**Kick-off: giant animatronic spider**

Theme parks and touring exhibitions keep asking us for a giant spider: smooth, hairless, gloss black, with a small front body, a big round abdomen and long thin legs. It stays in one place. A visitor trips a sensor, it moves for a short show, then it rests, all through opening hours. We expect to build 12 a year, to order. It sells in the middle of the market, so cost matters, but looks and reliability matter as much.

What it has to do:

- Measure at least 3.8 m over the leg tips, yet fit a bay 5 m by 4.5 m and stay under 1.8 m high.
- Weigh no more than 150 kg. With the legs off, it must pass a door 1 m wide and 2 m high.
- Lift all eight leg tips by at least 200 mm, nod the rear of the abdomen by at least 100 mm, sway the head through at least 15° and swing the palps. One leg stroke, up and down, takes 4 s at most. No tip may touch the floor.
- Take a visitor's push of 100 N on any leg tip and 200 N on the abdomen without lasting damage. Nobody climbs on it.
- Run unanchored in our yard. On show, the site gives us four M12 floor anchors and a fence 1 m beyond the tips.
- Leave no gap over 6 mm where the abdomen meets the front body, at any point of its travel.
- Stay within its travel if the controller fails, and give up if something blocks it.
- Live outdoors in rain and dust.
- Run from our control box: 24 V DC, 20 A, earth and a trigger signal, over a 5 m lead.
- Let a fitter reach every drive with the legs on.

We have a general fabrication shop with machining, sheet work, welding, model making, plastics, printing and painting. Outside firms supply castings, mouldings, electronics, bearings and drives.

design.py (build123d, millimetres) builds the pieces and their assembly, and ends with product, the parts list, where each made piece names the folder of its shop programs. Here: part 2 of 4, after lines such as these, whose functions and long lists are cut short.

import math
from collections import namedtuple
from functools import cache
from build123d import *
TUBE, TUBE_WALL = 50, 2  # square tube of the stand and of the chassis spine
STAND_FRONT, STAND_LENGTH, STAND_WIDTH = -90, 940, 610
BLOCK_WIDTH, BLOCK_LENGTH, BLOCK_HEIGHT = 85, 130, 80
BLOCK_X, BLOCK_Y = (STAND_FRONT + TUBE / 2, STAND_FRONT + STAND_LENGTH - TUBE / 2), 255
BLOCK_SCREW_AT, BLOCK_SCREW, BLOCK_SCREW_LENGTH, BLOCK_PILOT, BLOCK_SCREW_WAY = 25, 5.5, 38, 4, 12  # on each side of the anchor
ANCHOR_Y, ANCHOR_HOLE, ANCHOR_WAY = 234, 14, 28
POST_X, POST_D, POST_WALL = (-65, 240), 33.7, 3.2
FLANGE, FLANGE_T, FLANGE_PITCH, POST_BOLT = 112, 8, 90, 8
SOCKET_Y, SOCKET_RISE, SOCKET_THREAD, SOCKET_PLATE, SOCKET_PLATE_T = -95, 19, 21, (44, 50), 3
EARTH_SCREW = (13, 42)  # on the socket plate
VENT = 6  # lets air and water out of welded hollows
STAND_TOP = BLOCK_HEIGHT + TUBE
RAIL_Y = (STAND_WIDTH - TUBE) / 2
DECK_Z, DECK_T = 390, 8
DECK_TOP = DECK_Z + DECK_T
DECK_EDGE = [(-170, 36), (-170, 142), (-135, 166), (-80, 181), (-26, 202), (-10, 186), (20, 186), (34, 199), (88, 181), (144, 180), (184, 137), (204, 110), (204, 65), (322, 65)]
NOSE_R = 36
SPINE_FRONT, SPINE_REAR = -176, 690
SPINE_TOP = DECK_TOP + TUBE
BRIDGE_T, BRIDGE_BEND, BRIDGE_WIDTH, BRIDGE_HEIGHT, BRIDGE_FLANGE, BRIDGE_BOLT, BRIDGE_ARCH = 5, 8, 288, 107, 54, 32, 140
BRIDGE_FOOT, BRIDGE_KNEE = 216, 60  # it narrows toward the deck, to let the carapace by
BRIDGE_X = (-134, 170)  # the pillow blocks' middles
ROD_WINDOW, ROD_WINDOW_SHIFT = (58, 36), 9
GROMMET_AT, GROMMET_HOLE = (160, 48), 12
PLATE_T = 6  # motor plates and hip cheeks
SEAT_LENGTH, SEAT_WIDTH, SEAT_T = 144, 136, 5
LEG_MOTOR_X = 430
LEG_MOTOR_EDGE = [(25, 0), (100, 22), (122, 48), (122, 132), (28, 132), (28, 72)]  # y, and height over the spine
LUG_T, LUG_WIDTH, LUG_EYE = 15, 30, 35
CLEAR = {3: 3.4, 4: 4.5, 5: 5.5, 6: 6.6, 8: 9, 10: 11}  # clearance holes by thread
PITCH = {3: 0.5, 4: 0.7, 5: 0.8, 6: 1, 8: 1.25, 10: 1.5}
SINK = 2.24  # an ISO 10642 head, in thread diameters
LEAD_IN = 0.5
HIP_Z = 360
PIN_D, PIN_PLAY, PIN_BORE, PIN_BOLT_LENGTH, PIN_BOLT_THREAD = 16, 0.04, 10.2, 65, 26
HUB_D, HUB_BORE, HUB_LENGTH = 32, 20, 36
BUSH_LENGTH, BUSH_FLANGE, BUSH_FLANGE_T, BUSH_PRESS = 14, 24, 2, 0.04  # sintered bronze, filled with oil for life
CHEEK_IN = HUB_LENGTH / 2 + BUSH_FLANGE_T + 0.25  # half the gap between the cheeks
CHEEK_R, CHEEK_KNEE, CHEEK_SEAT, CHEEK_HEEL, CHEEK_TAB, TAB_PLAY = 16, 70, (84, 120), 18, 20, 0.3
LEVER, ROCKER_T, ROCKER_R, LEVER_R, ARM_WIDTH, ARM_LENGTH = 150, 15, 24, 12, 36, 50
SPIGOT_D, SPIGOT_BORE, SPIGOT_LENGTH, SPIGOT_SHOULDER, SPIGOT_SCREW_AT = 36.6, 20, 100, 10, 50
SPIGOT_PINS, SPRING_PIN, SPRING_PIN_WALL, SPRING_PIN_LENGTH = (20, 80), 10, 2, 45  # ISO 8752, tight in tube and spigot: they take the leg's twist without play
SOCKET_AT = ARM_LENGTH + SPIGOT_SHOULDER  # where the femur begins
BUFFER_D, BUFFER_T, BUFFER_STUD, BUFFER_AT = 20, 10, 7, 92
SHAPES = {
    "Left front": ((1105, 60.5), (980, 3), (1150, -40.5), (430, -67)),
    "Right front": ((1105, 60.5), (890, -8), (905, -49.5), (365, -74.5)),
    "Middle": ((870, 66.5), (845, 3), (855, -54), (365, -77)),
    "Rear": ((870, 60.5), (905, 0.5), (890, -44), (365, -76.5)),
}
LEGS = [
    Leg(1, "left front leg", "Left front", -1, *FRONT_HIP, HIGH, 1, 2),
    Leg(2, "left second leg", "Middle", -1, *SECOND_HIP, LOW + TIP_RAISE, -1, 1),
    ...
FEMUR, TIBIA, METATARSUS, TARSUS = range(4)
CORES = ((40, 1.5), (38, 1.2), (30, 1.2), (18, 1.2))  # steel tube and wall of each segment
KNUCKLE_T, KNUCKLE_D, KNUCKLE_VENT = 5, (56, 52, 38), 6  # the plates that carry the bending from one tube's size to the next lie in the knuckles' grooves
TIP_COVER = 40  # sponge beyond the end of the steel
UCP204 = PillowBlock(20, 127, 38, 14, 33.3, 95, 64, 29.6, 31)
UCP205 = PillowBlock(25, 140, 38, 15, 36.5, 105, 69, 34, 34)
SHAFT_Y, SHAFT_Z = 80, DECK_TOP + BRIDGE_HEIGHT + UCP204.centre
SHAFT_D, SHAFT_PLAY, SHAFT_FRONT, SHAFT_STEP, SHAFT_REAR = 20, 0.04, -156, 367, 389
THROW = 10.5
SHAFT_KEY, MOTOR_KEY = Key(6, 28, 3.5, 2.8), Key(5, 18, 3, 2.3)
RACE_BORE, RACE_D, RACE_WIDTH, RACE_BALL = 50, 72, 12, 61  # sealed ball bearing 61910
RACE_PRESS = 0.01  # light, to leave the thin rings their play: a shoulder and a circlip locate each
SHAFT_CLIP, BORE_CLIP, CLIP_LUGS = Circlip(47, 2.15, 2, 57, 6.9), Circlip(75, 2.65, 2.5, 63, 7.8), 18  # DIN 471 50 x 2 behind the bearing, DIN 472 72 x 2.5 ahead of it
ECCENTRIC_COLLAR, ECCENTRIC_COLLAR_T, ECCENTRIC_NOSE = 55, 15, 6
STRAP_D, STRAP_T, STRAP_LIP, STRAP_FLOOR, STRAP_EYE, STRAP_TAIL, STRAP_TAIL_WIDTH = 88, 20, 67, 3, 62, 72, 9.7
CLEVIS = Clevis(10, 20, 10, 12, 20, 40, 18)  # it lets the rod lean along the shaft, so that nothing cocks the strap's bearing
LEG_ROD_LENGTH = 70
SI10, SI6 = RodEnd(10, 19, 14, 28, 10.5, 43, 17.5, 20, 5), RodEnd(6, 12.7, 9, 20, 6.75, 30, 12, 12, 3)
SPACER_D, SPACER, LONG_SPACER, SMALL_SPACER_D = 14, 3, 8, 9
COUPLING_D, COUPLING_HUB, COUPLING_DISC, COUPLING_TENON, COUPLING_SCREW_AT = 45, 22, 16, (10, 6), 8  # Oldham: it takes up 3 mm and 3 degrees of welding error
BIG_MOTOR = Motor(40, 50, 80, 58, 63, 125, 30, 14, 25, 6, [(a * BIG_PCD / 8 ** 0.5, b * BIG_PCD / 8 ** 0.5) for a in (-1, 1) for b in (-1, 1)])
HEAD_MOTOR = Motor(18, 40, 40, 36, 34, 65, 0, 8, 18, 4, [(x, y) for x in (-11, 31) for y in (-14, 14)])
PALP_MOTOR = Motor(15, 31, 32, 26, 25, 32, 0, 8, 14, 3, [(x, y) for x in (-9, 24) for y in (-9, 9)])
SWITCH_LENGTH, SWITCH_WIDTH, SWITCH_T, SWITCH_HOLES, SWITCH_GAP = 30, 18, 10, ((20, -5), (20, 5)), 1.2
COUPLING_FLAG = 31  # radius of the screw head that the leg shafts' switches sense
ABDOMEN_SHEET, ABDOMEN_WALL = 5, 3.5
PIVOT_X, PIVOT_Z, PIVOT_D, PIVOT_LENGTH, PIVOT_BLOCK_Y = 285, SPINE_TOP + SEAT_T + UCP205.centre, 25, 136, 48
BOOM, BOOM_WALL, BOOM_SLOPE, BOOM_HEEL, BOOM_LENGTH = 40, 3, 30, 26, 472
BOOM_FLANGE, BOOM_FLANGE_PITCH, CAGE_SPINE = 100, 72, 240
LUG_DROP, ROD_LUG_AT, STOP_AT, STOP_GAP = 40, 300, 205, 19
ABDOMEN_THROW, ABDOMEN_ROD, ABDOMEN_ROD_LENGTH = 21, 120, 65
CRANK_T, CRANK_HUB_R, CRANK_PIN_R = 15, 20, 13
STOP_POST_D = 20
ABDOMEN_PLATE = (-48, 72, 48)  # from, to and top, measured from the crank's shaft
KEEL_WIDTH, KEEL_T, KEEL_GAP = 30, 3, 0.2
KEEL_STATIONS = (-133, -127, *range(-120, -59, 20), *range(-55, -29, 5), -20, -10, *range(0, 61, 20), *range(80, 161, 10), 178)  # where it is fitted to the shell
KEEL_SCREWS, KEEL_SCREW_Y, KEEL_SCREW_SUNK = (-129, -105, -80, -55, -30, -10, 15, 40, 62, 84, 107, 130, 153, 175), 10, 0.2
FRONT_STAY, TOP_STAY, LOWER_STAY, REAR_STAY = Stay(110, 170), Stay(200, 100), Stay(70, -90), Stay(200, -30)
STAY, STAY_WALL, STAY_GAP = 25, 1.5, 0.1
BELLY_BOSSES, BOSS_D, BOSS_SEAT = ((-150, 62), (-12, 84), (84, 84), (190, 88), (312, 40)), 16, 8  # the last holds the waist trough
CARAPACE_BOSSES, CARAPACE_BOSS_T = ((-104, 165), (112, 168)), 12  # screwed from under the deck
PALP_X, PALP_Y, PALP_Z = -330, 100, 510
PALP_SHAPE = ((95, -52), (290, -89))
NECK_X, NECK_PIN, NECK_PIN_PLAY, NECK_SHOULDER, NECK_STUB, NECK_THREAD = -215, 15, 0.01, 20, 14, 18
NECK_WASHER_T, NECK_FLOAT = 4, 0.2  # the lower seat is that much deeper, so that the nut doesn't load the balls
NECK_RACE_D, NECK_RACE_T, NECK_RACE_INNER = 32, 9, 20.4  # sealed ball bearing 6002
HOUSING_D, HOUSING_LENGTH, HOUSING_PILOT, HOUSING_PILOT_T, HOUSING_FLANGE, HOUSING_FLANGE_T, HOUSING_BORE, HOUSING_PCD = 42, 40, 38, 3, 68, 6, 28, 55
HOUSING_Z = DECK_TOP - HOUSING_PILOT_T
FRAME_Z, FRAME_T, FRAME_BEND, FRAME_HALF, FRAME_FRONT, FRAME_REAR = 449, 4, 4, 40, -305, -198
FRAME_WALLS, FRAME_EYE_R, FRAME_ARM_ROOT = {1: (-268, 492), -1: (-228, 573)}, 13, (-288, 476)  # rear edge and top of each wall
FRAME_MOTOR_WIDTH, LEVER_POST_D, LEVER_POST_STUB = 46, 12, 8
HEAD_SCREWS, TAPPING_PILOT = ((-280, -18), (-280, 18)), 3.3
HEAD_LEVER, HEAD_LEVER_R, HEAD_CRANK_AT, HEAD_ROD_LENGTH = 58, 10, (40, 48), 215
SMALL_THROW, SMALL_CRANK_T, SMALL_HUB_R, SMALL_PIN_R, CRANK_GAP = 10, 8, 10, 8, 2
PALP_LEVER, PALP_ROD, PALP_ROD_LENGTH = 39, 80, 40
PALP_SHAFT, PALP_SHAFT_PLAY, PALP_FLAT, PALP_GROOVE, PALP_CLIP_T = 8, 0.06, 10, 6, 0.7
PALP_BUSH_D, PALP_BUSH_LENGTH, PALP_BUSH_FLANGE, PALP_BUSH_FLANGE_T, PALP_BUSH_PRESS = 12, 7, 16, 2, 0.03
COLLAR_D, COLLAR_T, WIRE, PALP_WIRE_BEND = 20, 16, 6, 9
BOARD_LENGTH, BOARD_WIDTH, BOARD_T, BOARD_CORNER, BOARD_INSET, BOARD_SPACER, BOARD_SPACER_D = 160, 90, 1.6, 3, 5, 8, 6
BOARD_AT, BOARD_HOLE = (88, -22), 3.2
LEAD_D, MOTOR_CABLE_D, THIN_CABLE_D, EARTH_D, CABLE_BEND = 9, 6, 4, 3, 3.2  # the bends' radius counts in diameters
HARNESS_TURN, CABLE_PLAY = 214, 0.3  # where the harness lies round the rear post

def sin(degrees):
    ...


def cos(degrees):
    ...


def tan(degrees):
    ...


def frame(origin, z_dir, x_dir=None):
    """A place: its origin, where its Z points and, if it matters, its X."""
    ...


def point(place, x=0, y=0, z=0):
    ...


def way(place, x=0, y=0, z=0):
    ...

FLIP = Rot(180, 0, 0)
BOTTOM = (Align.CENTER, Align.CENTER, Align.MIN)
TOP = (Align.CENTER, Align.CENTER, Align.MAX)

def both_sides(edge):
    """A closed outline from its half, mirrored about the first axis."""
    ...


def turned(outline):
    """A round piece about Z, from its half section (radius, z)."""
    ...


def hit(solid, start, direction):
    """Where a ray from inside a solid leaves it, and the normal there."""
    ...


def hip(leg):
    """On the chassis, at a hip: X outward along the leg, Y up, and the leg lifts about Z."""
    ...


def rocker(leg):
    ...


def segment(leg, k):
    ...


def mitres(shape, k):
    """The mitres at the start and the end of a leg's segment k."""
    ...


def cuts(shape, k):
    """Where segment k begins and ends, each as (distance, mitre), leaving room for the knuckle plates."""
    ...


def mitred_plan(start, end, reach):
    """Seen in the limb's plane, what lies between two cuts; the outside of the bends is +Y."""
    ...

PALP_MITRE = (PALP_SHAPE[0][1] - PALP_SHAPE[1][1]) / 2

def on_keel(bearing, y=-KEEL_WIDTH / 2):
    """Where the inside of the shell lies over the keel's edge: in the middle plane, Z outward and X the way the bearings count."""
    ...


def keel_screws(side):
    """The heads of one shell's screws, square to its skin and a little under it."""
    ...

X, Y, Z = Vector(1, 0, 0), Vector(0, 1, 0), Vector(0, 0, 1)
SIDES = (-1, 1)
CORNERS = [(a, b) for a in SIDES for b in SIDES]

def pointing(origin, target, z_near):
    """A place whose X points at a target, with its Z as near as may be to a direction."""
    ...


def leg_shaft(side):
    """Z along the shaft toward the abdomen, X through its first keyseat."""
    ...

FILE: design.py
def lever_pin(leg, lift=0):
    """On the rod's side of a hip lever, Z away from the lever."""
    return rocker(leg) * Rot(0, 0, lift) * Pos(-LEVER, 0, 0) * Rot(0 if leg.rod_side > 0 else 180, 0, 0) * Pos(0, 0, ROCKER_T / 2)


def lever_ball(leg, lift=0):
    return lever_pin(leg, lift) * Pos(0, 0, SPACER + SI10.ball_width / 2)


def station(leg):
    """Where a leg's eccentric sits along the shaft: over the ball of its lever."""
    return round(lever_ball(leg).position.X, 1)


def keyseat(leg):
    return Pos(0, 0, station(leg)) * Rot(0, 0, 90 * leg.quarter)


def eccentric(leg, turn=0):
    return leg_shaft(leg.side) * Rot(0, 0, turn) * keyseat(leg) * Pos(THROW, 0, 0)


def strap(leg):
    ball = lever_ball(leg).position
    return pointing(eccentric(leg).position, (station(leg), ball.Y, ball.Z), X)


def clevis(leg):
    """On its pin, X along the rod and Z away from the body's middle."""
    return pointing(point(strap(leg), STRAP_EYE), lever_ball(leg).position, Y * leg.side)


def leg_rod_end(leg):
    return pointing(lever_ball(leg).position, clevis(leg).position, way(lever_ball(leg), z=1))


def leg_rod(leg):
    """It goes equally far into the clevis and the rod end."""
    span = (lever_ball(leg).position - clevis(leg).position).length
    return along_x(clevis(leg), (CLEVIS.reach + span - SI10.reach + LEG_ROD_LENGTH) / 2)


KEY_AT = (ECCENTRIC_NOSE - ECCENTRIC_COLLAR_T) / 2  # the key's middle, from the bearing's; the collar lies ahead
SET_SCREW_AT = (RACE_WIDTH + ECCENTRIC_COLLAR_T) / 2 + 1.5
COUPLING_AT = SHAFT_STEP + 1
COUPLING_HUBS = [Pos(0, 0, COUPLING_AT) * Rot(0, 0, 90), Pos(0, 0, COUPLING_AT + 2 * COUPLING_HUB + COUPLING_DISC) * FLIP]  # the shaft's and the motor's
COUPLING_KEY = COUPLING_HUBS[0] * Pos(0, 0, 1 + MOTOR_KEY.length / 2)
BRIDGES = [frame((x + end * BRIDGE_BOLT, 0, DECK_TOP), X * -end, Y * -end) for x, end in zip(BRIDGE_X, SIDES)]  # Y up, Z toward the middle
LEG_BLOCKS = [frame((x, side * SHAFT_Y, SHAFT_Z), X * end, Y * end) for side in SIDES for x, end in zip(BRIDGE_X, SIDES)]
LEG_MOTORS = [frame((LEG_MOTOR_X + PLATE_T, side * SHAFT_Y, SHAFT_Z), -X, Z) for side in SIDES]
LEG_MOTOR_PLATE_AT = frame((LEG_MOTOR_X + PLATE_T, 0, SPINE_TOP), -X, Z)

BOOM_AT = frame((PIVOT_X, 0, PIVOT_Z), -Y, (cos(BOOM_SLOPE), 0, sin(BOOM_SLOPE)))  # X along the boom, Y up from it
BOOM_WAY = way(BOOM_AT, x=1)
PIVOT_BLOCKS = [frame((PIVOT_X, side * PIVOT_BLOCK_Y, PIVOT_Z), Y * side, X * -side) for side in SIDES]
ROD_LUG = BOOM_AT * Pos(ROD_LUG_AT, -LUG_DROP, -BOOM / 2)  # the lug lies below its place, and its bolt comes from +Z
ABDOMEN_SHAFT = point(BOOM_AT, ROD_LUG_AT - ABDOMEN_THROW, -LUG_DROP - ABDOMEN_ROD, TUBE / 2 + PLATE_T)
ABDOMEN_MOTOR = frame(ABDOMEN_SHAFT, Y, X)
ABDOMEN_CRANK = frame(ABDOMEN_SHAFT, Y, BOOM_WAY) * Pos(0, 0, BIG_MOTOR.shaft_length + 1 - CRANK_T)
STOP_POST = BOOM_AT * Pos(STOP_AT, -BOOM / 2 - STOP_GAP - BUFFER_T, 0) * Rot(-90, 0, 0)  # its top
STOP_POST_LENGTH = (STOP_POST.position.Z - SPINE_TOP) / cos(BOOM_SLOPE)
BOOM_FLANGES = [BOOM_AT * Pos(BOOM_LENGTH + k * FLANGE_T, 0, 0) * Rot(0, 90, 0) for k in (0, 1)]
CAGE_AT = BOOM_AT * Pos(BOOM_LENGTH + 2 * FLANGE_T, 0, 0)
KEEL_AT = Rot(90, 0, 0)  # its Y is up

NECK = Pos(NECK_X, 0, HOUSING_Z)
HEAD_MOTOR_AT = Pos(*HEAD_CRANK_AT, DECK_Z)
HEAD_CRANK = HEAD_MOTOR_AT * Pos(0, 0, DECK_T + CRANK_GAP) * Rot(0, 0, 90)
HEAD_BALL_Z = HEAD_CRANK.position.Z + SMALL_CRANK_T + SPACER + SI6.ball_width / 2
LEVER_POST_LENGTH = FRAME_Z - HEAD_BALL_Z - SI6.ball_width / 2
LEVER_POST = Pos(NECK_X, HEAD_LEVER, FRAME_Z) * FLIP
PALP_MOTOR_XZ = (PALP_X + PALP_ROD, PALP_Z + PALP_LEVER - SMALL_THROW)
PALP_MOTOR_AT = frame((PALP_MOTOR_XZ[0], -FRAME_HALF - FRAME_T, PALP_MOTOR_XZ[1]), Y, Z)
PALP_CRANK = PALP_MOTOR_AT * Pos(0, 0, FRAME_T + CRANK_GAP)
PALP_LEVER_AT = frame((PALP_X, CRANK_GAP - FRAME_HALF, PALP_Z), Y, Z)
PALP_SHAFT_AT = frame((PALP_X, 0, PALP_Z), Y, -Z)
PALP_BUSHES = [frame((PALP_X, side * (FRAME_HALF + FRAME_T + PALP_BUSH_FLANGE_T), PALP_Z), Y * -side) for side in SIDES]
PALP_CLIP_AT = FRAME_HALF + FRAME_T + PALP_BUSH_FLANGE_T + 0.15

# The other push rods: the faces that their two spacers stand on, and those spacers' lengths.
ABDOMEN_PINS = [(ABDOMEN_CRANK * Pos(ABDOMEN_THROW, 0, CRANK_T), SPACER), (ROD_LUG, LONG_SPACER)]
HEAD_PINS = [(HEAD_CRANK * Pos(SMALL_THROW, 0, SMALL_CRANK_T), SPACER), (LEVER_POST * Pos(0, 0, LEVER_POST_LENGTH), 0)]
PALP_PINS = [(PALP_CRANK * Pos(SMALL_THROW, 0, SMALL_CRANK_T), SPACER), (PALP_LEVER_AT * Pos(PALP_LEVER, 0, SMALL_CRANK_T), SPACER)]


def balls(pins, end):
    return [face * Pos(0, 0, spacer + end.ball_width / 2) for face, spacer in pins]


def rod_ends(pins, end):
    a, b = balls(pins, end)
    return [pointing(a.position, b.position, way(a, z=1)), pointing(b.position, a.position, way(b, z=1))]


def along_x(place, distance):
    """On a place's X axis, with Z pointing that way."""
    return place * Pos(distance, 0, 0) * Rot(0, 90, 0)


def push_rod(pins, end, length):
    a, b = rod_ends(pins, end)
    return along_x(a, ((b.position - a.position).length + length) / 2)


# Each motor, the plate that it is screwed to, which way its home switch lies, and the radius of what that senses.
MOTOR_SEATS = [(LEG_MOTORS[0], BIG_MOTOR, PLATE_T, 180, COUPLING_FLAG), (LEG_MOTORS[1], BIG_MOTOR, PLATE_T, 180, COUPLING_FLAG),
               (ABDOMEN_MOTOR, BIG_MOTOR, PLATE_T, 0, ABDOMEN_THROW + CRANK_PIN_R), (HEAD_MOTOR_AT, HEAD_MOTOR, DECK_T, 0, SMALL_THROW + SMALL_PIN_R),
               (PALP_MOTOR_AT, PALP_MOTOR, FRAME_T, 180, SMALL_THROW + SMALL_PIN_R)]
MOTOR_SCREWS = [[at * Pos(x, y, plate) for x, y in motor.holes] for at, motor, plate, _, _ in MOTOR_SEATS]
SWITCHES = [at * Rot(0, 0, turn) * Pos(flag + SWITCH_GAP, 0, plate) for at, _, plate, turn, flag in MOTOR_SEATS]
SWITCH_SEATS = [[at * Pos(x, y, 0) for x, y in SWITCH_HOLES] for at in SWITCHES]

POST_BOLTS = [Pos(x + a * FLANGE_PITCH / 2, b * FLANGE_PITCH / 2, DECK_Z - FLANGE_T) * FLIP for x in POST_X for a, b in CORNERS]
BLOCK_FEET = [(block * Pos(end * size.bolts / 2, -size.centre, 0) * Rot(-90, 0, 0), size.foot, plate)
              for blocks, size, plate in ((LEG_BLOCKS, UCP204, BRIDGE_T), (PIVOT_BLOCKS, UCP205, SEAT_T)) for block in blocks for end in SIDES]
FLANGE_BOLTS = [BOOM_FLANGES[1] * Pos(a * BOOM_FLANGE_PITCH / 2, b * BOOM_FLANGE_PITCH / 2, FLANGE_T) for a, b in CORNERS]
HOUSING_SCREWS = [NECK * Rot(0, 0, turn) * Pos(HOUSING_PCD / 2, 0, HOUSING_PILOT_T + HOUSING_FLANGE_T) for turn in (60, 180, 300)]
BELLY_SCREWS = [Pos(x, side * y, DECK_Z - BOSS_SEAT) * FLIP for side in SIDES for x, y in BELLY_BOSSES]
CARAPACE_INSERTS = [Pos(x, side * y, DECK_TOP) * FLIP for side in SIDES for x, y in CARAPACE_BOSSES]
LEG_BUFFERS = [hip(leg) * Pos(-BUFFER_AT, DECK_Z - HIP_Z, 0) * Rot(90, 0, 0) for leg in LEGS]
BOARD = Pos(*BOARD_AT, DECK_Z - BOARD_SPACER) * FLIP  # its parts hang down
BOARD_HOLES = [(a * (BOARD_LENGTH / 2 - BOARD_INSET), b * (BOARD_WIDTH / 2 - BOARD_INSET)) for a, b in CORNERS]
SOCKET_PLATE_AT = frame((POST_X[1], SOCKET_Y, STAND_TOP), -Y, X)
SOCKET = SOCKET_PLATE_AT * Pos(0, SOCKET_RISE, SOCKET_PLATE_T)
HARNESS_AT = Pos(POST_X[1], 0, 0) * Rot(0, 0, HARNESS_TURN)  # X from the rear post through the harness
HARNESS_OFF = (POST_D + LEAD_D) / 2 + CABLE_PLAY

# ================================================================ holes
# at: on the face that is drilled, Z out of it. kind: "clear", "tap", "ream", "blind" for a tapped hole that ends in the metal, or "sink" for a far mouth. sink: diameter of a countersink.
Bore = namedtuple("Bore", "at d depth kind sink", defaults=["clear", 0])


def drilled(bores):
    """Inside BuildPart: cuts a list of holes. Threads are plain, at their major diameter."""
    holes = [bore.at * Cylinder(bore.d / 2, bore.depth, align=TOP, mode=Mode.PRIVATE) for bore in bores]
    # In a blind hole the drill goes three pitches deeper than the tap.
    pilots = [bore.at * Cylinder((bore.d - PITCH[bore.d]) / 2, bore.depth + 3 * PITCH[bore.d], align=TOP, mode=Mode.PRIVATE) for bore in bores if bore.kind == "blind"]
    sinks = [bore.at * Cone(bore.d / 2, bore.sink / 2, (bore.sink - bore.d) / 2, align=TOP, mode=Mode.PRIVATE) for bore in bores if bore.sink]
    for tools in filter(None, (holes, pilots, sinks)):
        add(tools, mode=Mode.SUBTRACT)


def motor_bores(k, to_piece):
    """Countersunk holes for motor k and tapped ones for its home switch."""
    _, motor, plate, _, _ = MOTOR_SEATS[k]
    return ([Bore(to_piece * at, CLEAR[motor.screw], plate, sink=SINK * motor.screw) for at in MOTOR_SCREWS[k]]
            + [Bore(to_piece * at, 3, plate, "tap") for at in SWITCH_SEATS[k]])


def link(a, a_radius, b, b_radius):
    """A sketch of two rounds and the web between them."""
    a, b = Vector(a), Vector(b)
    heading = math.degrees(math.atan2((b - a).Y, (b - a).X))
    spread = math.degrees(math.acos((a_radius - b_radius) / (b - a).length))
    edge = [Vector(cos(heading + side * spread), sin(heading + side * spread)) for side in SIDES]
    with BuildSketch() as web:
        with BuildLine():
            Line(a + edge[0] * a_radius, b + edge[0] * b_radius)
            ThreePointArc(b + edge[0] * b_radius, b + (b - a).normalized() * b_radius, b + edge[1] * b_radius)
            Line(b + edge[1] * b_radius, a + edge[1] * a_radius)
            ThreePointArc(a + edge[1] * a_radius, a - (b - a).normalized() * a_radius, a + edge[0] * a_radius)
        make_face()
    return web.sketch


def plate(blank, thickness, bores=()):
    """A laser-cut plate on z = 0, with its drilled holes."""
    with BuildPart() as piece:
        extrude(blank, amount=thickness, dir=Z)
        drilled(bores)
    return piece.part


def square_tube(size, wall, start, end, slants=(0, 0), bores=()):
    """Along X; an end with a slant above zero is long on the side of +Y."""
    corner = 2 * wall
    with BuildPart() as tube:
        with BuildSketch(Plane.YZ.offset(start - size)):
            RectangleRounded(size, size, corner)
            RectangleRounded(size - 2 * wall, size - 2 * wall, corner - wall, mode=Mode.SUBTRACT)
        extrude(amount=end - start + 2 * size)
        with BuildSketch():
            Polygon(*mitred_plan(*zip((start, end), slants), size), align=None)
        extrude(amount=size, both=True, mode=Mode.INTERSECT)
        drilled(bores)
    return tube.part


def sleeve(outside, bore, length):
    """A plain ring on z = 0."""
    with BuildPart() as ring:
        Cylinder(outside / 2, length, align=BOTTOM)
        Hole(bore / 2)
    return ring.part


def ring_outline(outside, bore, length, lead_in=0):
    """Half section of a turned ring on z = 0, with a lead-in at both mouths of its bore."""
    r = bore / 2
    return [(r + lead_in, 0), (outside / 2, 0), (outside / 2, length), (r + lead_in, length), *([(r, length - lead_in), (r, lead_in)] if lead_in else [])]


def turned_and_drilled(outline, bores):
    with BuildPart() as piece:
        add(turned(outline))
        drilled(bores)
    return piece.part


# ================================================================ stand
RAIL_HALF = (STAND_LENGTH - TUBE) / 2
CORNER_MITRES = (-45, -45)
BLOCKS = [Pos(x, side * BLOCK_Y, 0) * Rot(0, 0, 90 - 90 * side) for x in BLOCK_X for side in SIDES]  # Y outward
ANCHOR = Pos(0, ANCHOR_Y - BLOCK_Y, BLOCK_HEIGHT) * Rot(0, 0, 90)  # on a block, X along the rail


def foot_bores(x):
    """Over a block: the anchor's nut and the two screws go in through the top of the rail and bear on its floor."""
    rows = [(x, ANCHOR_WAY, ANCHOR_HOLE), *[(x + side * BLOCK_SCREW_AT, BLOCK_SCREW_WAY, CLEAR[6]) for side in SIDES]]
    return [Bore(Pos(at, 0, 0) * face * Pos(0, 0, TUBE / 2), d, 2 * TUBE_WALL) for at, top, floor in rows for face, d in ((Location(), top), (FLIP, floor))]


RAIL_DRAIN = Bore(Pos(0, 0, -TUBE / 2) * FLIP, VENT, 2 * TUBE_WALL)  # under a rail's middle
POST_DRAIN = Bore(Pos(0, 0, -TUBE / 2) * FLIP, VENT, TUBE)  # the same, and on through the rail's top into the post
SIDE_RAIL_BORES, REAR_RAIL_BORES = [RAIL_DRAIN], foot_bores(-ANCHOR_Y) + foot_bores(ANCHOR_Y)
END_RAIL_BORES, CROSS_RAIL_BORES = [*REAR_RAIL_BORES, POST_DRAIN], [POST_DRAIN]
BLOCK_BORES = [Bore(ANCHOR, ANCHOR_HOLE, BLOCK_HEIGHT), *[Bore(ANCHOR * Pos(side * BLOCK_SCREW_AT, 0, 0), BLOCK_PILOT, BLOCK_SCREW_LENGTH) for side in SIDES]]
POST_LENGTH = DECK_Z - FLANGE_T - STAND_TOP
SOCKET_PLATE_BORES = [Bore(Pos(*EARTH_SCREW, SOCKET_PLATE_T), 5, SOCKET_PLATE_T, "tap")]


def make_side_rail():
    return square_tube(TUBE, TUBE_WALL, -RAIL_HALF, RAIL_HALF, CORNER_MITRES, SIDE_RAIL_BORES)


def make_end_rail():
    return square_tube(TUBE, TUBE_WALL, -RAIL_Y, RAIL_Y, CORNER_MITRES, END_RAIL_BORES)


def make_rear_rail():
    return square_tube(TUBE, TUBE_WALL, -RAIL_Y, RAIL_Y, CORNER_MITRES, REAR_RAIL_BORES)


def make_cross_rail():
    return square_tube(TUBE, TUBE_WALL, TUBE / 2 - RAIL_Y, RAIL_Y - TUBE / 2, bores=CROSS_RAIL_BORES)


def make_timber_block():
    with BuildPart() as block:
        Box(BLOCK_WIDTH, BLOCK_LENGTH, BLOCK_HEIGHT, align=BOTTOM)
        drilled(BLOCK_BORES)
    return block.part


def make_post():
    return sleeve(POST_D, POST_D - 2 * POST_WALL, POST_LENGTH)


def flange_blank(size, pitch, bolt):
    with BuildSketch() as blank:
        RectangleRounded(size, size, FLANGE_T)
        Circle(VENT, mode=Mode.SUBTRACT)
        with GridLocations(pitch, pitch, 2, 2):
            Circle(CLEAR[bolt] / 2, mode=Mode.SUBTRACT)
    return blank.sketch


def make_post_flange():
    return plate(flange_blank(FLANGE, FLANGE_PITCH, POST_BOLT), FLANGE_T)


def socket_plate_blank():
    with BuildSketch() as blank:
        Rectangle(*SOCKET_PLATE, align=(Align.CENTER, Align.MIN))
        fillet(blank.vertices().group_by(Axis.Y)[-1], VENT)
        with Locations((0, SOCKET_RISE)):
            Circle(SOCKET_THREAD / 2 + 0.2, mode=Mode.SUBTRACT)
    return blank.sketch


def make_socket_plate():
    return plate(socket_plate_blank(), SOCKET_PLATE_T, SOCKET_PLATE_BORES)


# ================================================================ chassis
def under_deck(place):
    """The deck is drilled and tapped after welding, from below: spine, bridges and pivot seat stand over its top."""
    return Pos(place.position.X, place.position.Y, 0) * FLIP


DECK_BORES = ([Bore(under_deck(at), d, DECK_T, "tap") for places, d in ((POST_BOLTS, POST_BOLT), (LEG_BUFFERS, 6), (HOUSING_SCREWS, 5), (BELLY_SCREWS, 5),
                                                                        ([BOARD * Pos(x, y, 0) for x, y in BOARD_HOLES], 3)) for at in places]
              + [Bore(under_deck(at), CLEAR[4], DECK_T) for at in CARAPACE_INSERTS] + motor_bores(3, Pos(0, 0, -DECK_Z)))
CHEEK_BORES = [Bore(Pos(0, 0, PLATE_T), PIN_BORE, PLATE_T, sink=PIN_BORE + 2 * LEAD_IN)]
LEG_MOTOR_PLATE_BORES = motor_bores(0, LEG_MOTOR_PLATE_AT.inverse()) + motor_bores(1, LEG_MOTOR_PLATE_AT.inverse())
ABDOMEN_PLATE_BORES = motor_bores(2, ABDOMEN_MOTOR.inverse())
LUG_BORES = [Bore(Pos(0, 0, LUG_T), 10, LUG_T, "tap")]
STOP_POST_BORES = [Bore(Location(), 6, BUFFER_STUD + 5, "blind")]
BRIDGE_WEB = BRIDGE_HEIGHT - BRIDGE_T - BRIDGE_BEND  # up to where the bend begins


def deck_blank():
    with BuildSketch() as blank:
        Polygon(*both_sides([(NECK_X, NOSE_R), *DECK_EDGE])[::-1], align=None)
        fillet(blank.vertices().filter_by(lambda v: v.X > NECK_X), DECK_T / 2)
        with Locations((NECK_X, 0)):
            Circle(NOSE_R)
            Circle(HOUSING_PILOT / 2 + 0.2, mode=Mode.SUBTRACT)
        with Locations(HEAD_CRANK_AT):
            Circle(HEAD_MOTOR.shaft / 2 + 2, mode=Mode.SUBTRACT)
        with Locations(GROMMET_AT):
            Circle(GROMMET_HOLE / 2, mode=Mode.SUBTRACT)
        for leg in LEGS:
            with Locations((station(leg), round(lever_ball(leg).position.Y) - leg.side * ROD_WINDOW_SHIFT)):
                SlotOverall(*ROD_WINDOW, rotation=90, mode=Mode.SUBTRACT)
            tabs = [point(hip(leg), -sum(CHEEK_SEAT) / 2, 0, side * (CHEEK_IN + PLATE_T / 2)) for side in SIDES]
            with Locations(*[(tab.X, tab.Y) for tab in tabs]):
                Rectangle(CHEEK_TAB + TAB_PLAY, PLATE_T + TAB_PLAY, rotation=-leg.side * leg.heading, mode=Mode.SUBTRACT)
    return blank.sketch


def make_deck():
    return plate(deck_blank(), DECK_T, DECK_BORES)


def cheek_blank():
    (near, far), top = CHEEK_SEAT, DECK_Z - HIP_Z
    tab = [-(near + far) / 2 + end * CHEEK_TAB / 2 for end in SIDES]
    with BuildSketch() as blank:
        with BuildLine():
            CenterArc((0, 0), CHEEK_R, -90, 180)
            Polyline((0, CHEEK_R), (-CHEEK_KNEE, CHEEK_R), (-near, top), (tab[1], top), (tab[1], top + DECK_T - 1), (tab[0], top + DECK_T - 1), (tab[0], top),
                     (-far, top), (-far, top - CHEEK_HEEL), (-CHEEK_KNEE, -CHEEK_R), (0, -CHEEK_R))
        make_face()
    return blank.sketch


def make_cheek():
    return plate(cheek_blank(), PLATE_T, CHEEK_BORES)


def make_spine():
    return square_tube(TUBE, TUBE_WALL, SPINE_FRONT, SPINE_REAR)


def bridge_web():
    with BuildSketch() as web:
        edge = [(BRIDGE_FOOT / 2, 0), (BRIDGE_WIDTH / 2, BRIDGE_KNEE), (BRIDGE_WIDTH / 2, BRIDGE_WEB)]
        Polygon(*edge, *[(-x, y) for x, y in reversed(edge)], align=None)
        RectangleRounded(BRIDGE_ARCH, 2 * TUBE, DECK_T, mode=Mode.SUBTRACT)  # over the spine, the head's rod and the cables
    return web.sketch


def bridge_shelf():
    """Its Y counts from the outside of the web."""
    with BuildSketch() as shelf:
        with Locations((0, BRIDGE_T + BRIDGE_BEND)):
            Rectangle(BRIDGE_WIDTH, BRIDGE_FLANGE - BRIDGE_T - BRIDGE_BEND, align=(Align.CENTER, Align.MIN))
        fillet(shelf.vertices().group_by(Axis.Y)[-1], BRIDGE_T)
        with Locations(*[(a * SHAFT_Y + b * UCP204.bolts / 2, BRIDGE_BOLT) for a, b in CORNERS]):
            Circle(CLEAR[10] / 2, mode=Mode.SUBTRACT)
    return shelf.sketch


def make_bridge():
    with BuildPart() as bridge:
        web = extrude(bridge_web(), amount=BRIDGE_T)
        revolve(web.faces().sort_by(Axis.Y)[-1], Axis((0, BRIDGE_WEB, BRIDGE_T + BRIDGE_BEND), X), 90)
        extrude(Plane.XZ.offset(-BRIDGE_HEIGHT) * bridge_shelf(), amount=BRIDGE_T, dir=-Y)
    return bridge.part


def seat_blank():
    with BuildSketch() as blank:
        RectangleRounded(SEAT_LENGTH, SEAT_WIDTH, SEAT_T)
        with GridLocations(UCP205.bolts, 2 * PIVOT_BLOCK_Y, 2, 2):
            Circle(CLEAR[10] / 2, mode=Mode.SUBTRACT)
    return blank.sketch


def make_pivot_seat():
    return plate(seat_blank(), SEAT_T)


def leg_motor_plate_blank():
    with BuildSketch() as blank:
        Polygon(*both_sides([(up, across) for across, up in LEG_MOTOR_EDGE])[::-1], align=None)
        fillet(blank.vertices().filter_by(lambda v: v.X > 0), PLATE_T)
        with Locations(*[(SHAFT_Z - SPINE_TOP, side * SHAFT_Y) for side in SIDES]):
            Circle(BIG_MOTOR.shaft / 2 + 4, mode=Mode.SUBTRACT)
    return blank.sketch


def make_leg_motor_plate():
    return plate(leg_motor_plate_blank(), PLATE_T, LEG_MOTOR_PLATE_BORES)


def abdomen_motor_plate_blank():
    """About the motor's shaft; +Y runs down the side of the spine."""
    (x0, x1, top), drop = ABDOMEN_PLATE, round(ABDOMEN_SHAFT.Z - DECK_TOP - 2 * PLATE_T)
    with BuildSketch() as blank:
        with Locations((x0, -top)):
            RectangleRounded(x1 - x0, top + drop, PLATE_T, align=Align.MIN)
        Circle(BIG_MOTOR.shaft / 2 + 4, mode=Mode.SUBTRACT)
    return blank.sketch


def make_abdomen_motor_plate():
    return plate(abdomen_motor_plate_blank(), PLATE_T, ABDOMEN_PLATE_BORES)


def lug_blank():
    with BuildSketch() as blank:
        Circle(LUG_WIDTH / 2)
        Rectangle(LUG_WIDTH, LUG_EYE, align=(Align.CENTER, Align.MIN))
    return blank.sketch


def make_lug():
    return plate(lug_blank(), LUG_T, LUG_BORES)


def make_stop_post():
    with BuildPart() as post:
        Cylinder(STOP_POST_D / 2, STOP_POST_LENGTH + STOP_POST_D, align=TOP)
        split(bisect_by=Plane((0, 0, -STOP_POST_LENGTH), z_dir=(sin(BOOM_SLOPE), 0, cos(BOOM_SLOPE))))
        drilled(STOP_POST_BORES)
    return post.part


# ================================================================ hips
def bush_outline(bore, outside, length, flange, flange_t):
    """Half section of a flanged bush; the flange stands on z = 0."""
    return [(bore / 2, LEAD_IN), (bore / 2 + LEAD_IN, 0), (flange / 2, 0), (flange / 2, flange_t), (outside / 2, flange_t), (outside / 2, length - LEAD_IN),
            (outside / 2 - LEAD_IN, length), (bore / 2, length)]


HUB = ring_outline(HUB_D, HUB_BORE, HUB_LENGTH, LEAD_IN)
HUB_BORES = [Bore(end, HUB_BORE, HUB_LENGTH, kind, HUB_BORE + 2 * LEAD_IN) for end, kind in ((Pos(0, 0, HUB_LENGTH), "ream"), (FLIP, "sink"))]
HIP_BUSH = bush_outline(PIN_D, HUB_BORE + BUSH_PRESS, BUSH_LENGTH + BUSH_FLANGE_T, BUSH_FLANGE, BUSH_FLANGE_T)
PIN_LENGTH, PIN_R = 2 * CHEEK_IN, (PIN_D - PIN_PLAY) / 2
HIP_PIN = [(PIN_BORE / 2, 0), (PIN_R - LEAD_IN, 0), (PIN_R, LEAD_IN), (PIN_R, PIN_LENGTH - LEAD_IN), (PIN_R - LEAD_IN, PIN_LENGTH), (PIN_BORE / 2, PIN_LENGTH)]
SPIGOT = [(0, -SPIGOT_SHOULDER), (CORES[FEMUR][0] / 2, -SPIGOT_SHOULDER), (CORES[FEMUR][0] / 2, 0), (SPIGOT_D / 2, 0), (SPIGOT_D / 2, SPIGOT_LENGTH - 2),
          (SPIGOT_D / 2 - 2, SPIGOT_LENGTH), (SPIGOT_BORE / 2, SPIGOT_LENGTH), (SPIGOT_BORE / 2, 0.3 * SPIGOT_BORE), (0, 0)]
SPIGOT_BORES = [Bore(frame((-SPIGOT_D / 2, 0, at), -X), d, SPIGOT_D, kind) for at, d, kind in ((SPIGOT_SCREW_AT, 8, "tap"), *[(at, SPRING_PIN, "clear") for at in SPIGOT_PINS])]
ROCKER_BORES = [Bore(Pos(-LEVER, 0, ROCKER_T), 10, ROCKER_T, "tap")]


def make_hub():
    return turned(HUB)

def grooved(outline, grooves):
    with BuildPart() as piece:
        add(turned(outline))
        for start, width, d in grooves:
            add(Pos(0, 0, start) * sleeve(4 * d, d, width), mode=Mode.SUBTRACT)
    return piece.part


def make_hip_pin():
    return turned(HIP_PIN)


def make_spigot():
    return turned_and_drilled(SPIGOT, SPIGOT_BORES)


def rocker_blank(shape):
    with BuildSketch() as blank:
        Circle(ROCKER_R)
        with Locations((-LEVER / 2, 0)):
            SlotCenterToCenter(LEVER, 2 * LEVER_R)
        with Locations(Rot(0, 0, SHAPES[shape][FEMUR][1])):
            Rectangle(ARM_LENGTH, ARM_WIDTH, align=(Align.MIN, Align.CENTER))
        fillet(blank.vertices().filter_by(lambda v: abs(math.hypot(v.X, v.Y) - ROCKER_R) < 0.01 and abs(v.Y) > 1), ROCKER_T / 3)
        Circle(HUB_D / 2 + 0.15, mode=Mode.SUBTRACT)
    return blank.sketch


def make_end_rocker():
    return plate(rocker_blank("Rear"), ROCKER_T, ROCKER_BORES)


def make_middle_rocker():
    return plate(rocker_blank("Middle"), ROCKER_T, ROCKER_BORES)


# ================================================================ steel cores of the legs
FEMUR_SCREWS = [side * Pos(SOCKET_AT + SPIGOT_SCREW_AT, 0, CORES[FEMUR][0] / 2) for side in (Location(), FLIP)]
FEMUR_PINS = [Pos(SOCKET_AT + at, 0, 0) for at in SPIGOT_PINS]
FEMUR_BORES = ([Bore(at, CLEAR[8], 3 * CORES[FEMUR][1]) for at in FEMUR_SCREWS]
               + [Bore(at * Pos(0, 0, CORES[FEMUR][0] / 2), SPRING_PIN, CORES[FEMUR][0]) for at in FEMUR_PINS])


def leg_tube(shape, k):
    (d, wall), (start, end) = CORES[k], cuts(shape, k)
    with BuildPart() as tube:
        with BuildSketch(Plane.YZ.offset(start[0] - d)):
            Circle(d / 2)
            Circle(d / 2 - wall, mode=Mode.SUBTRACT)
        extrude(amount=end[0] - start[0] + 2 * d)
        with BuildSketch():
            Polygon(*mitred_plan(start, end, d), align=None)
        extrude(amount=d, both=True, mode=Mode.INTERSECT)
        drilled(FEMUR_BORES if k == FEMUR else ())
    return tube.part


def make_left_front_femur_tube():
    return leg_tube("Left front", FEMUR)


def make_right_front_femur_tube():
    return leg_tube("Right front", FEMUR)


def make_middle_femur_tube():
    return leg_tube("Middle", FEMUR)


def make_rear_femur_tube():
    return leg_tube("Rear", FEMUR)


def make_left_front_tibia_tube():
    return leg_tube("Left front", TIBIA)


def make_right_front_tibia_tube():
    return leg_tube("Right front", TIBIA)


def make_middle_tibia_tube():
    return leg_tube("Middle", TIBIA)


def make_rear_tibia_tube():
    return leg_tube("Rear", TIBIA)


def make_left_front_metatarsus_tube():
    return leg_tube("Left front", METATARSUS)


def make_right_front_metatarsus_tube():
    return leg_tube("Right front", METATARSUS)


def make_middle_metatarsus_tube():
    return leg_tube("Middle", METATARSUS)


def make_rear_metatarsus_tube():
    return leg_tube("Rear", METATARSUS)


def make_tarsus_tube():
    return leg_tube("Middle", TARSUS)


def make_long_tarsus_tube():
    return leg_tube("Left front", TARSUS)


def knuckle(leg, k):
    """The plate at the start of segment k."""
    return segment(leg, k) * Rot(0, 0, mitres(leg.shape, k)[0]) * Rot(0, 90, 0) * Pos(0, 0, -KNUCKLE_T / 2)


def knuckle_blank(k):
    with BuildSketch() as blank:
        Circle(KNUCKLE_D[k - 1] / 2)
        Circle(KNUCKLE_VENT / 2, mode=Mode.SUBTRACT)
    return blank.sketch


def make_knee_plate():
    return plate(knuckle_blank(TIBIA), KNUCKLE_T)


def make_shin_plate():
    return plate(knuckle_blank(METATARSUS), KNUCKLE_T)


def make_ankle_plate():
    return plate(knuckle_blank(TARSUS), KNUCKLE_T)


# ================================================================ leg drives
SHAFT_R, SHAFT_END_R = (SHAFT_D - SHAFT_PLAY) / 2, (BIG_MOTOR.shaft - SHAFT_PLAY) / 2
LEG_SHAFT = [(0, SHAFT_FRONT), (SHAFT_R - 1, SHAFT_FRONT), (SHAFT_R, SHAFT_FRONT + 1), (SHAFT_R, SHAFT_STEP - 1), (SHAFT_R - 1, SHAFT_STEP), (SHAFT_END_R, SHAFT_STEP),
             (SHAFT_END_R, SHAFT_REAR - LEAD_IN), (SHAFT_END_R - LEAD_IN, SHAFT_REAR), (0, SHAFT_REAR)]
SEAT_R, SEAT_END = (RACE_BORE + RACE_PRESS) / 2, RACE_WIDTH / 2
NOSE_END = -SEAT_END - ECCENTRIC_NOSE
ECCENTRIC_GROOVE = (-SEAT_END - SHAFT_CLIP.width, SHAFT_CLIP.width, SHAFT_CLIP.groove)
ECCENTRIC = [(0, NOSE_END), (SEAT_R - 1, NOSE_END), (SEAT_R, NOSE_END + 1), (SEAT_R, SEAT_END), (ECCENTRIC_COLLAR / 2, SEAT_END),
             (ECCENTRIC_COLLAR / 2, SEAT_END + ECCENTRIC_COLLAR_T), (0, SEAT_END + ECCENTRIC_COLLAR_T)]
ECCENTRIC_BORES = [Bore(Pos(-THROW, 0, NOSE_END) * FLIP, SHAFT_D, ECCENTRIC_NOSE + RACE_WIDTH + ECCENTRIC_COLLAR_T, "ream", SHAFT_D + 2 * LEAD_IN),
                   Bore(along_x(Pos(0, 0, SET_SCREW_AT), ECCENTRIC_COLLAR / 2), 6, ECCENTRIC_COLLAR / 2 + THROW - SHAFT_D / 4, "tap")]
STRAP_SEAT, STRAP_GROOVE_AT = RACE_D - RACE_PRESS, STRAP_FLOOR + RACE_WIDTH
STRAP_BORES = [Bore(frame((STRAP_EYE, STRAP_TAIL_WIDTH / 2, STRAP_FLOOR + SEAT_END), Y), CLEVIS.bore, STRAP_TAIL_WIDTH, "ream", CLEVIS.bore + 2 * LEAD_IN)]
ROD_SPACER, LONG_ROD_SPACER = [ring_outline(SPACER_D, SI10.bore + 0.2, length) for length in (SPACER, LONG_SPACER)]
SMALL_ROD_SPACER = ring_outline(SMALL_SPACER_D, SI6.bore + 0.2, SPACER)


def shaft_keys(side):
    """Each key of a leg shaft: its place on the shaft's axis, with X through it; its size; the shaft's diameter there."""
    return ([(keyseat(leg) * Pos(0, 0, KEY_AT), SHAFT_KEY, SHAFT_D) for leg in LEGS if leg.side == side]
            + [(COUPLING_KEY, MOTOR_KEY, BIG_MOTOR.shaft)])


def key(size, shaft_d):
    """A parallel key as it lies in a shaft about Z."""
    with BuildPart() as piece:
        with BuildSketch(Plane.YZ.offset(shaft_d / 2 - size.seat)):
            SlotOverall(size.length, size.width, rotation=90)
        extrude(amount=size.width)
    return piece.part


def keyway(size, bore, length):
    """The room for a key in a hub about Z."""
    with BuildPart() as room:
        Box(bore / 2 + size.way, size.width, 2 * length, align=(Align.MIN, Align.CENTER, Align.CENTER))
    return room.part


def camshaft(side):
    with BuildPart() as shaft:
        add(turned(LEG_SHAFT))
        for at, size, d in shaft_keys(side):
            add(at * key(size, d), mode=Mode.SUBTRACT)
    return shaft.part


def make_left_shaft():
    return camshaft(-1)


def make_right_shaft():
    return camshaft(1)


def make_eccentric():
    with BuildPart() as piece:
        add(grooved(ECCENTRIC, [ECCENTRIC_GROOVE]))
        drilled(ECCENTRIC_BORES)
        add(Pos(-THROW, 0, 0) * keyway(SHAFT_KEY, SHAFT_D, ECCENTRIC_COLLAR), mode=Mode.SUBTRACT)
    return piece.part


def strap_blank(bore):
    with BuildSketch() as blank:
        Circle(STRAP_D / 2)
        Rectangle(STRAP_TAIL, STRAP_TAIL_WIDTH, align=(Align.MIN, Align.CENTER))
        fillet(blank.vertices().filter_by(lambda v: 0 < v.X < STRAP_D / 2), STRAP_T / 4)
        Circle(bore / 2, mode=Mode.SUBTRACT)
    return blank.sketch


def make_strap():
    with BuildPart() as piece:
        extrude(strap_blank(STRAP_LIP), amount=STRAP_T)
        with Locations((0, 0, STRAP_FLOOR)):
            Cylinder(STRAP_SEAT / 2, STRAP_T, align=BOTTOM, mode=Mode.SUBTRACT)
        with Locations((0, 0, STRAP_GROOVE_AT)):
            Cylinder(BORE_CLIP.groove / 2, BORE_CLIP.width, align=BOTTOM, mode=Mode.SUBTRACT)
        chamfer(piece.faces().sort_by(Axis.Z)[-1].inner_wires()[0].edges(), LEAD_IN)
        drilled(STRAP_BORES)
    return piece.part


def make_spacer():
    return turned(ROD_SPACER)


def make_long_spacer():
    return turned(LONG_ROD_SPACER)


def make_small_spacer():
    return turned(SMALL_ROD_SPACER)


# ================================================================ frame and drive of the abdomen
BOOM_BORES = [Bore(Pos(0, 0, BOOM / 2), PIVOT_D, BOOM)]
PIVOT_R = (PIVOT_D - SHAFT_PLAY) / 2
PIVOT_SHAFT = [(0, 0), (PIVOT_R - 1, 0), (PIVOT_R, 1), (PIVOT_R, PIVOT_LENGTH - 1), (PIVOT_R - 1, PIVOT_LENGTH), (0, PIVOT_LENGTH)]
CRANK_BORES = [Bore(FLIP, BIG_MOTOR.shaft, CRANK_T, "ream", BIG_MOTOR.shaft + 2 * LEAD_IN), Bore(Pos(ABDOMEN_THROW, 0, CRANK_T), 10, CRANK_T, "tap"),
               Bore(frame((-CRANK_HUB_R, 0, CRANK_T / 2), -X), 6, CRANK_HUB_R - BIG_MOTOR.shaft / 4, "tap")]


def make_boom():
    return square_tube(BOOM, BOOM_WALL, -BOOM_HEEL, BOOM_LENGTH, bores=BOOM_BORES)


def make_pivot_shaft():
    return turned(PIVOT_SHAFT)


def make_boom_flange():
    return plate(flange_blank(BOOM_FLANGE, BOOM_FLANGE_PITCH, 10), FLANGE_T)


def crank_blank(hub_radius, throw, pin_radius):
    return link((0, 0), hub_radius, (throw, 0), pin_radius)


def make_abdomen_crank():
    with BuildPart() as crank:
        add(plate(crank_blank(CRANK_HUB_R, ABDOMEN_THROW, CRANK_PIN_R), CRANK_T, CRANK_BORES))
        add(Rot(0, 0, 180) * keyway(MOTOR_KEY, BIG_MOTOR.shaft, CRANK_T), mode=Mode.SUBTRACT)
    return crank.part


def make_cage_spine():
    return square_tube(BOOM, TUBE_WALL, 0, CAGE_SPINE)


def wire(path):
    """Round rod along a row of edges."""
    with BuildPart() as rod:
        with BuildSketch(Plane(path @ 0, z_dir=path % 0)):
            Circle(WIRE / 2)
        sweep(path=path)
    return rod.part


def wire_path(start, heading, steps):
    """In the plane, from a start and a heading: a length is a straight, (angle, radius) a bend to the left, or below zero to the right."""
    at, ahead = Vector(start), Vector(cos(heading), sin(heading))
    with BuildLine(mode=Mode.PRIVATE) as path:
        for step in steps:
            edge = JernArc(at, ahead, step[1], step[0]) if isinstance(step, tuple) else Line(at, at + ahead * step)
            at, ahead = edge @ 1, edge % 1
    return path.wire()


@cache
def keel_course():
    """The keel's middle line, as start, heading and bends: two tangent arcs lead from each station to the next."""
    stations = [KEEL_AT.inverse() * on_keel(bearing) * Pos(0, 0, -KEEL_GAP - KEEL_T / 2) for bearing in KEEL_STATIONS]
    bends = []
    for a, b in zip(stations, stations[1:]):
        chord = b.position - a.position
        lead, trail = way(a, x=1).get_signed_angle(chord, Z), chord.get_signed_angle(way(b, x=1), Z)
        span = chord.length / 2 / cos((lead + trail) / 4)
        bends += [(turn, abs(span / 2 / sin(turn / 2))) for turn in ((3 * lead - trail) / 2, (3 * trail - lead) / 2)]
    return (stations[0].position.X, stations[0].position.Y), X.get_signed_angle(way(stations[0], x=1), Z), bends


@cache
def keel_band():
    path = wire_path(*keel_course())
    with BuildPart() as band:
        with BuildSketch(Plane(path @ 0, x_dir=Z, z_dir=path % 0)):
            Rectangle(KEEL_WIDTH, KEEL_T)
        sweep(path=path)
    return band.part


def keel_bores():
    seats = lifted([*keel_screws(-1), *keel_screws(1)], KEEL_SCREW_SUNK - ABDOMEN_WALL)
    return [Bore(KEEL_AT.inverse() * at, 4, KEEL_T + 2, "tap") for at in seats]


def make_keel():
    with BuildPart() as keel:
        add(keel_band())
        drilled(keel_bores())
    return keel.part


def stay_place(stay):
    """On the axis of the cage's spine, X along the stay."""
    return CAGE_AT * Pos(stay.at, 0, 0) * Rot(0, 0, stay.bearing - BOOM_SLOPE)


def stay_cuts(stay):
    """Where a stay begins and ends, and the slants there: it is cut to the spine's face and to the keel."""
    place, turn = stay_place(stay), stay.bearing - BOOM_SLOPE
    edges = [point(place, y=side * STAY / 2) for side in SIDES]
    short, long = [(hit(KEEL_AT * keel_band(), edge, way(place, x=1))[0] - edge).length for edge in edges]
    slants = round(math.degrees(math.atan(1 / tan(turn))), 1), round(math.degrees(math.atan((long - short) / STAY)), 1)
    return BOOM / 2 / abs(sin(turn)), round((short + long) / 2 - STAY_GAP, 1), slants


STAY_BORES = [Bore(Pos(2 * BOOM, 0, STAY / 2), VENT, 2 * STAY_WALL)]


def stay_tube(stay):
    return square_tube(STAY, STAY_WALL, *stay_cuts(stay), STAY_BORES)


def make_front_stay():
    return stay_tube(FRONT_STAY)


def make_top_stay():
    return stay_tube(TOP_STAY)


def make_lower_stay():
    return stay_tube(LOWER_STAY)


def make_rear_stay():
    return stay_tube(REAR_STAY)


# ================================================================ frame and drives of the head
HOUSING_SEAT_R, HOUSING_SHOULDER = (NECK_RACE_D - RACE_PRESS) / 2, HOUSING_PILOT_T + HOUSING_FLANGE_T
HOUSING_OUTSIDE = [(HOUSING_PILOT / 2 - LEAD_IN, 0), (HOUSING_PILOT / 2, LEAD_IN), (HOUSING_PILOT / 2, HOUSING_PILOT_T), (HOUSING_FLANGE / 2, HOUSING_PILOT_T),
                   (HOUSING_FLANGE / 2, HOUSING_SHOULDER), (HOUSING_D / 2, HOUSING_SHOULDER), (HOUSING_D / 2, HOUSING_LENGTH)]
HOUSING_MOUTH = [(HOUSING_SEAT_R + LEAD_IN, 0), (HOUSING_SEAT_R, LEAD_IN), (HOUSING_SEAT_R, NECK_RACE_T), (HOUSING_BORE / 2, NECK_RACE_T)]
HOUSING = [*HOUSING_OUTSIDE, *[(r, HOUSING_LENGTH - z) for r, z in HOUSING_MOUTH], *[(r, z + NECK_FLOAT * (z > LEAD_IN)) for r, z in HOUSING_MOUTH[::-1]]]
HOUSING_BORES = [Bore(NECK.inverse() * at, CLEAR[5], HOUSING_FLANGE_T) for at in HOUSING_SCREWS]
NECK_R_FIT, NECK_TOP = (NECK_PIN - NECK_PIN_PLAY) / 2, FRAME_Z - HOUSING_Z
NECK_PIN_OUTLINE = [(0, -NECK_THREAD), (4, -NECK_THREAD), (5, 1 - NECK_THREAD), (5, LEAD_IN), (NECK_R_FIT - LEAD_IN, LEAD_IN), (NECK_R_FIT, 2 * LEAD_IN), (NECK_R_FIT, HOUSING_LENGTH),
                    (NECK_SHOULDER / 2, HOUSING_LENGTH), (NECK_SHOULDER / 2, NECK_TOP), (NECK_STUB / 2, NECK_TOP), (NECK_STUB / 2, NECK_TOP + FRAME_T), (0, NECK_TOP + FRAME_T)]
BEARING_SPACER = ring_outline(NECK_SHOULDER, NECK_PIN + 0.2, HOUSING_LENGTH - 2 * NECK_RACE_T)
NECK_WASHER = ring_outline(NECK_SHOULDER, SI10.bore + 0.2, NECK_WASHER_T)
NECK_RELIEF = (LEAD_IN - 3, 3, 7.7)  # behind the M10 thread
LEVER_POST_OUTLINE = [(0, -FRAME_T), (LEVER_POST_STUB / 2, -FRAME_T), (LEVER_POST_STUB / 2, 0), (LEVER_POST_D / 2, 0), (LEVER_POST_D / 2, LEVER_POST_LENGTH - SPACER),
                      (SMALL_SPACER_D / 2, LEVER_POST_LENGTH), (0, LEVER_POST_LENGTH)]
LEVER_POST_BORES = [Bore(Pos(0, 0, LEVER_POST_LENGTH), 6, 14, "blind")]
FRAME_FLAT = FRAME_HALF - FRAME_BEND  # half the floor, up to where the bends begin
FRAME_BORES = ([Bore(frame((PALP_X, side * (FRAME_HALF + FRAME_T), PALP_Z - FRAME_Z), Y * side), PALP_BUSH_D, FRAME_T, "ream", PALP_BUSH_D + 2 * LEAD_IN) for side in SIDES]
               + motor_bores(4, Pos(0, 0, -FRAME_Z)))
PALP_BUSH = bush_outline(PALP_SHAFT, PALP_BUSH_D + PALP_BUSH_PRESS, PALP_BUSH_LENGTH, PALP_BUSH_FLANGE, PALP_BUSH_FLANGE_T)
PALP_R, PALP_HALF = (PALP_SHAFT - PALP_SHAFT_PLAY) / 2, PALP_Y + COLLAR_T / 2
PALP_SHAFT_OUTLINE = [(0, -PALP_HALF), (PALP_R - LEAD_IN, -PALP_HALF), (PALP_R, LEAD_IN - PALP_HALF), (PALP_R, PALP_HALF - LEAD_IN), (PALP_R - LEAD_IN, PALP_HALF), (0, PALP_HALF)]
PALP_GROOVES = [(side * (PALP_CLIP_AT + PALP_CLIP_T / 2) - (PALP_CLIP_T + 0.05) / 2, PALP_CLIP_T + 0.05, PALP_GROOVE) for side in SIDES]
PALP_FLATS = ((-PALP_Y, 180), (CRANK_GAP - FRAME_HALF + SMALL_CRANK_T / 2, 270), (PALP_Y, 180))  # along and round the shaft
COLLAR = ring_outline(COLLAR_D, PALP_SHAFT, COLLAR_T, LEAD_IN)
COLLAR_BORES = [Bore(along_x(Pos(0, 0, COLLAR_T / 2), COLLAR_D / 2), 4, COLLAR_D / 2 - PALP_SHAFT / 4, "tap")]
PALP_TANGENT = PALP_WIRE_BEND * tan(PALP_MITRE)
PALP_COURSE = ((0, 0), 0, [PALP_SHAPE[0][0] - COLLAR_D / 2 - PALP_TANGENT, (2 * PALP_MITRE, PALP_WIRE_BEND), PALP_SHAPE[1][0] - TIP_COVER - PALP_TANGENT])


def small_lever_bores(throw):
    return [Bore(FLIP, PALP_SHAFT, SMALL_CRANK_T, "ream", PALP_SHAFT + 2 * LEAD_IN), Bore(Pos(throw, 0, SMALL_CRANK_T), 6, SMALL_CRANK_T, "tap"),
            Bore(frame((0, SMALL_HUB_R, SMALL_CRANK_T / 2), Y), 4, SMALL_HUB_R - PALP_SHAFT / 4, "tap")]


def make_neck_housing():
    return turned_and_drilled(HOUSING, HOUSING_BORES)


def make_bearing_spacer():
    return turned(BEARING_SPACER)


def make_neck_washer():
    return turned(NECK_WASHER)


def make_neck_pin():
    return grooved(NECK_PIN_OUTLINE, [NECK_RELIEF])


def make_lever_post():
    return turned_and_drilled(LEVER_POST_OUTLINE, LEVER_POST_BORES)


def frame_floor():
    with BuildSketch() as floor:
        with Locations((FRAME_FRONT, 0)):
            Rectangle(FRAME_REAR - FRAME_FRONT, 2 * FRAME_FLAT, align=(Align.MIN, Align.CENTER))
        with Locations((NECK_X, HEAD_LEVER / 2)):
            SlotCenterToCenter(HEAD_LEVER, 2 * HEAD_LEVER_R, rotation=90)
        fillet(floor.vertices().group_by(Axis.X)[-1], FRAME_T)
        for at, d in (((NECK_X, 0), NECK_STUB), ((NECK_X, HEAD_LEVER), LEVER_POST_STUB), *[(at, CLEAR[4]) for at in HEAD_SCREWS]):
            with Locations(at):
                Circle(d / 2 + 0.1, mode=Mode.SUBTRACT)
    return floor.sketch


def frame_wall(side):
    """Its Y counts from the underside of the floor. The left wall is the taller, and carries the palps' motor."""
    (rear, top), foot = FRAME_WALLS[side], FRAME_T + FRAME_BEND
    with BuildSketch() as wall:
        add(link((FRAME_ARM_ROOT[0], FRAME_ARM_ROOT[1] - FRAME_Z), FRAME_EYE_R, (PALP_X, PALP_Z - FRAME_Z), FRAME_EYE_R))
        with Locations((FRAME_FRONT, foot)):
            Rectangle(rear - FRAME_FRONT, FRAME_WALLS[1][1] - FRAME_Z - foot, align=Align.MIN)
        if side < 0:
            with Locations((rear, foot)):
                Rectangle(FRAME_MOTOR_WIDTH, top - FRAME_Z - foot, align=(Align.MAX, Align.MIN))
            with Locations((PALP_MOTOR_XZ[0], PALP_MOTOR_XZ[1] - FRAME_Z)):
                Circle(PALP_MOTOR.shaft / 2 + 1, mode=Mode.SUBTRACT)
        fillet(wall.vertices().filter_by(lambda v: abs(v.Y - (top - FRAME_Z)) < 0.01 and v.X > FRAME_ARM_ROOT[0] + FRAME_EYE_R), FRAME_T)
    return wall.sketch


def make_head_frame():
    with BuildPart() as piece:
        extrude(frame_floor(), amount=FRAME_T, dir=Z)
        for side in SIDES:
            with BuildSketch(Plane.XZ.offset(-side * FRAME_FLAT)):
                with Locations((FRAME_FRONT, 0)):
                    Rectangle(FRAME_WALLS[side][0] - FRAME_FRONT, FRAME_T, align=Align.MIN)
            revolve(axis=Axis((0, side * FRAME_FLAT, FRAME_T + FRAME_BEND), X * side), revolution_arc=90)
            extrude(Plane.XZ.offset(-side * FRAME_HALF) * frame_wall(side), amount=FRAME_T, dir=Y * side)
        drilled(FRAME_BORES)
    return piece.part


def make_small_crank():
    return plate(crank_blank(SMALL_HUB_R, SMALL_THROW, SMALL_PIN_R), SMALL_CRANK_T, small_lever_bores(SMALL_THROW))


def make_palp_lever():
    return plate(crank_blank(SMALL_HUB_R, PALP_LEVER, SMALL_PIN_R), SMALL_CRANK_T, small_lever_bores(PALP_LEVER))


def make_palp_bush():
    return turned(PALP_BUSH)
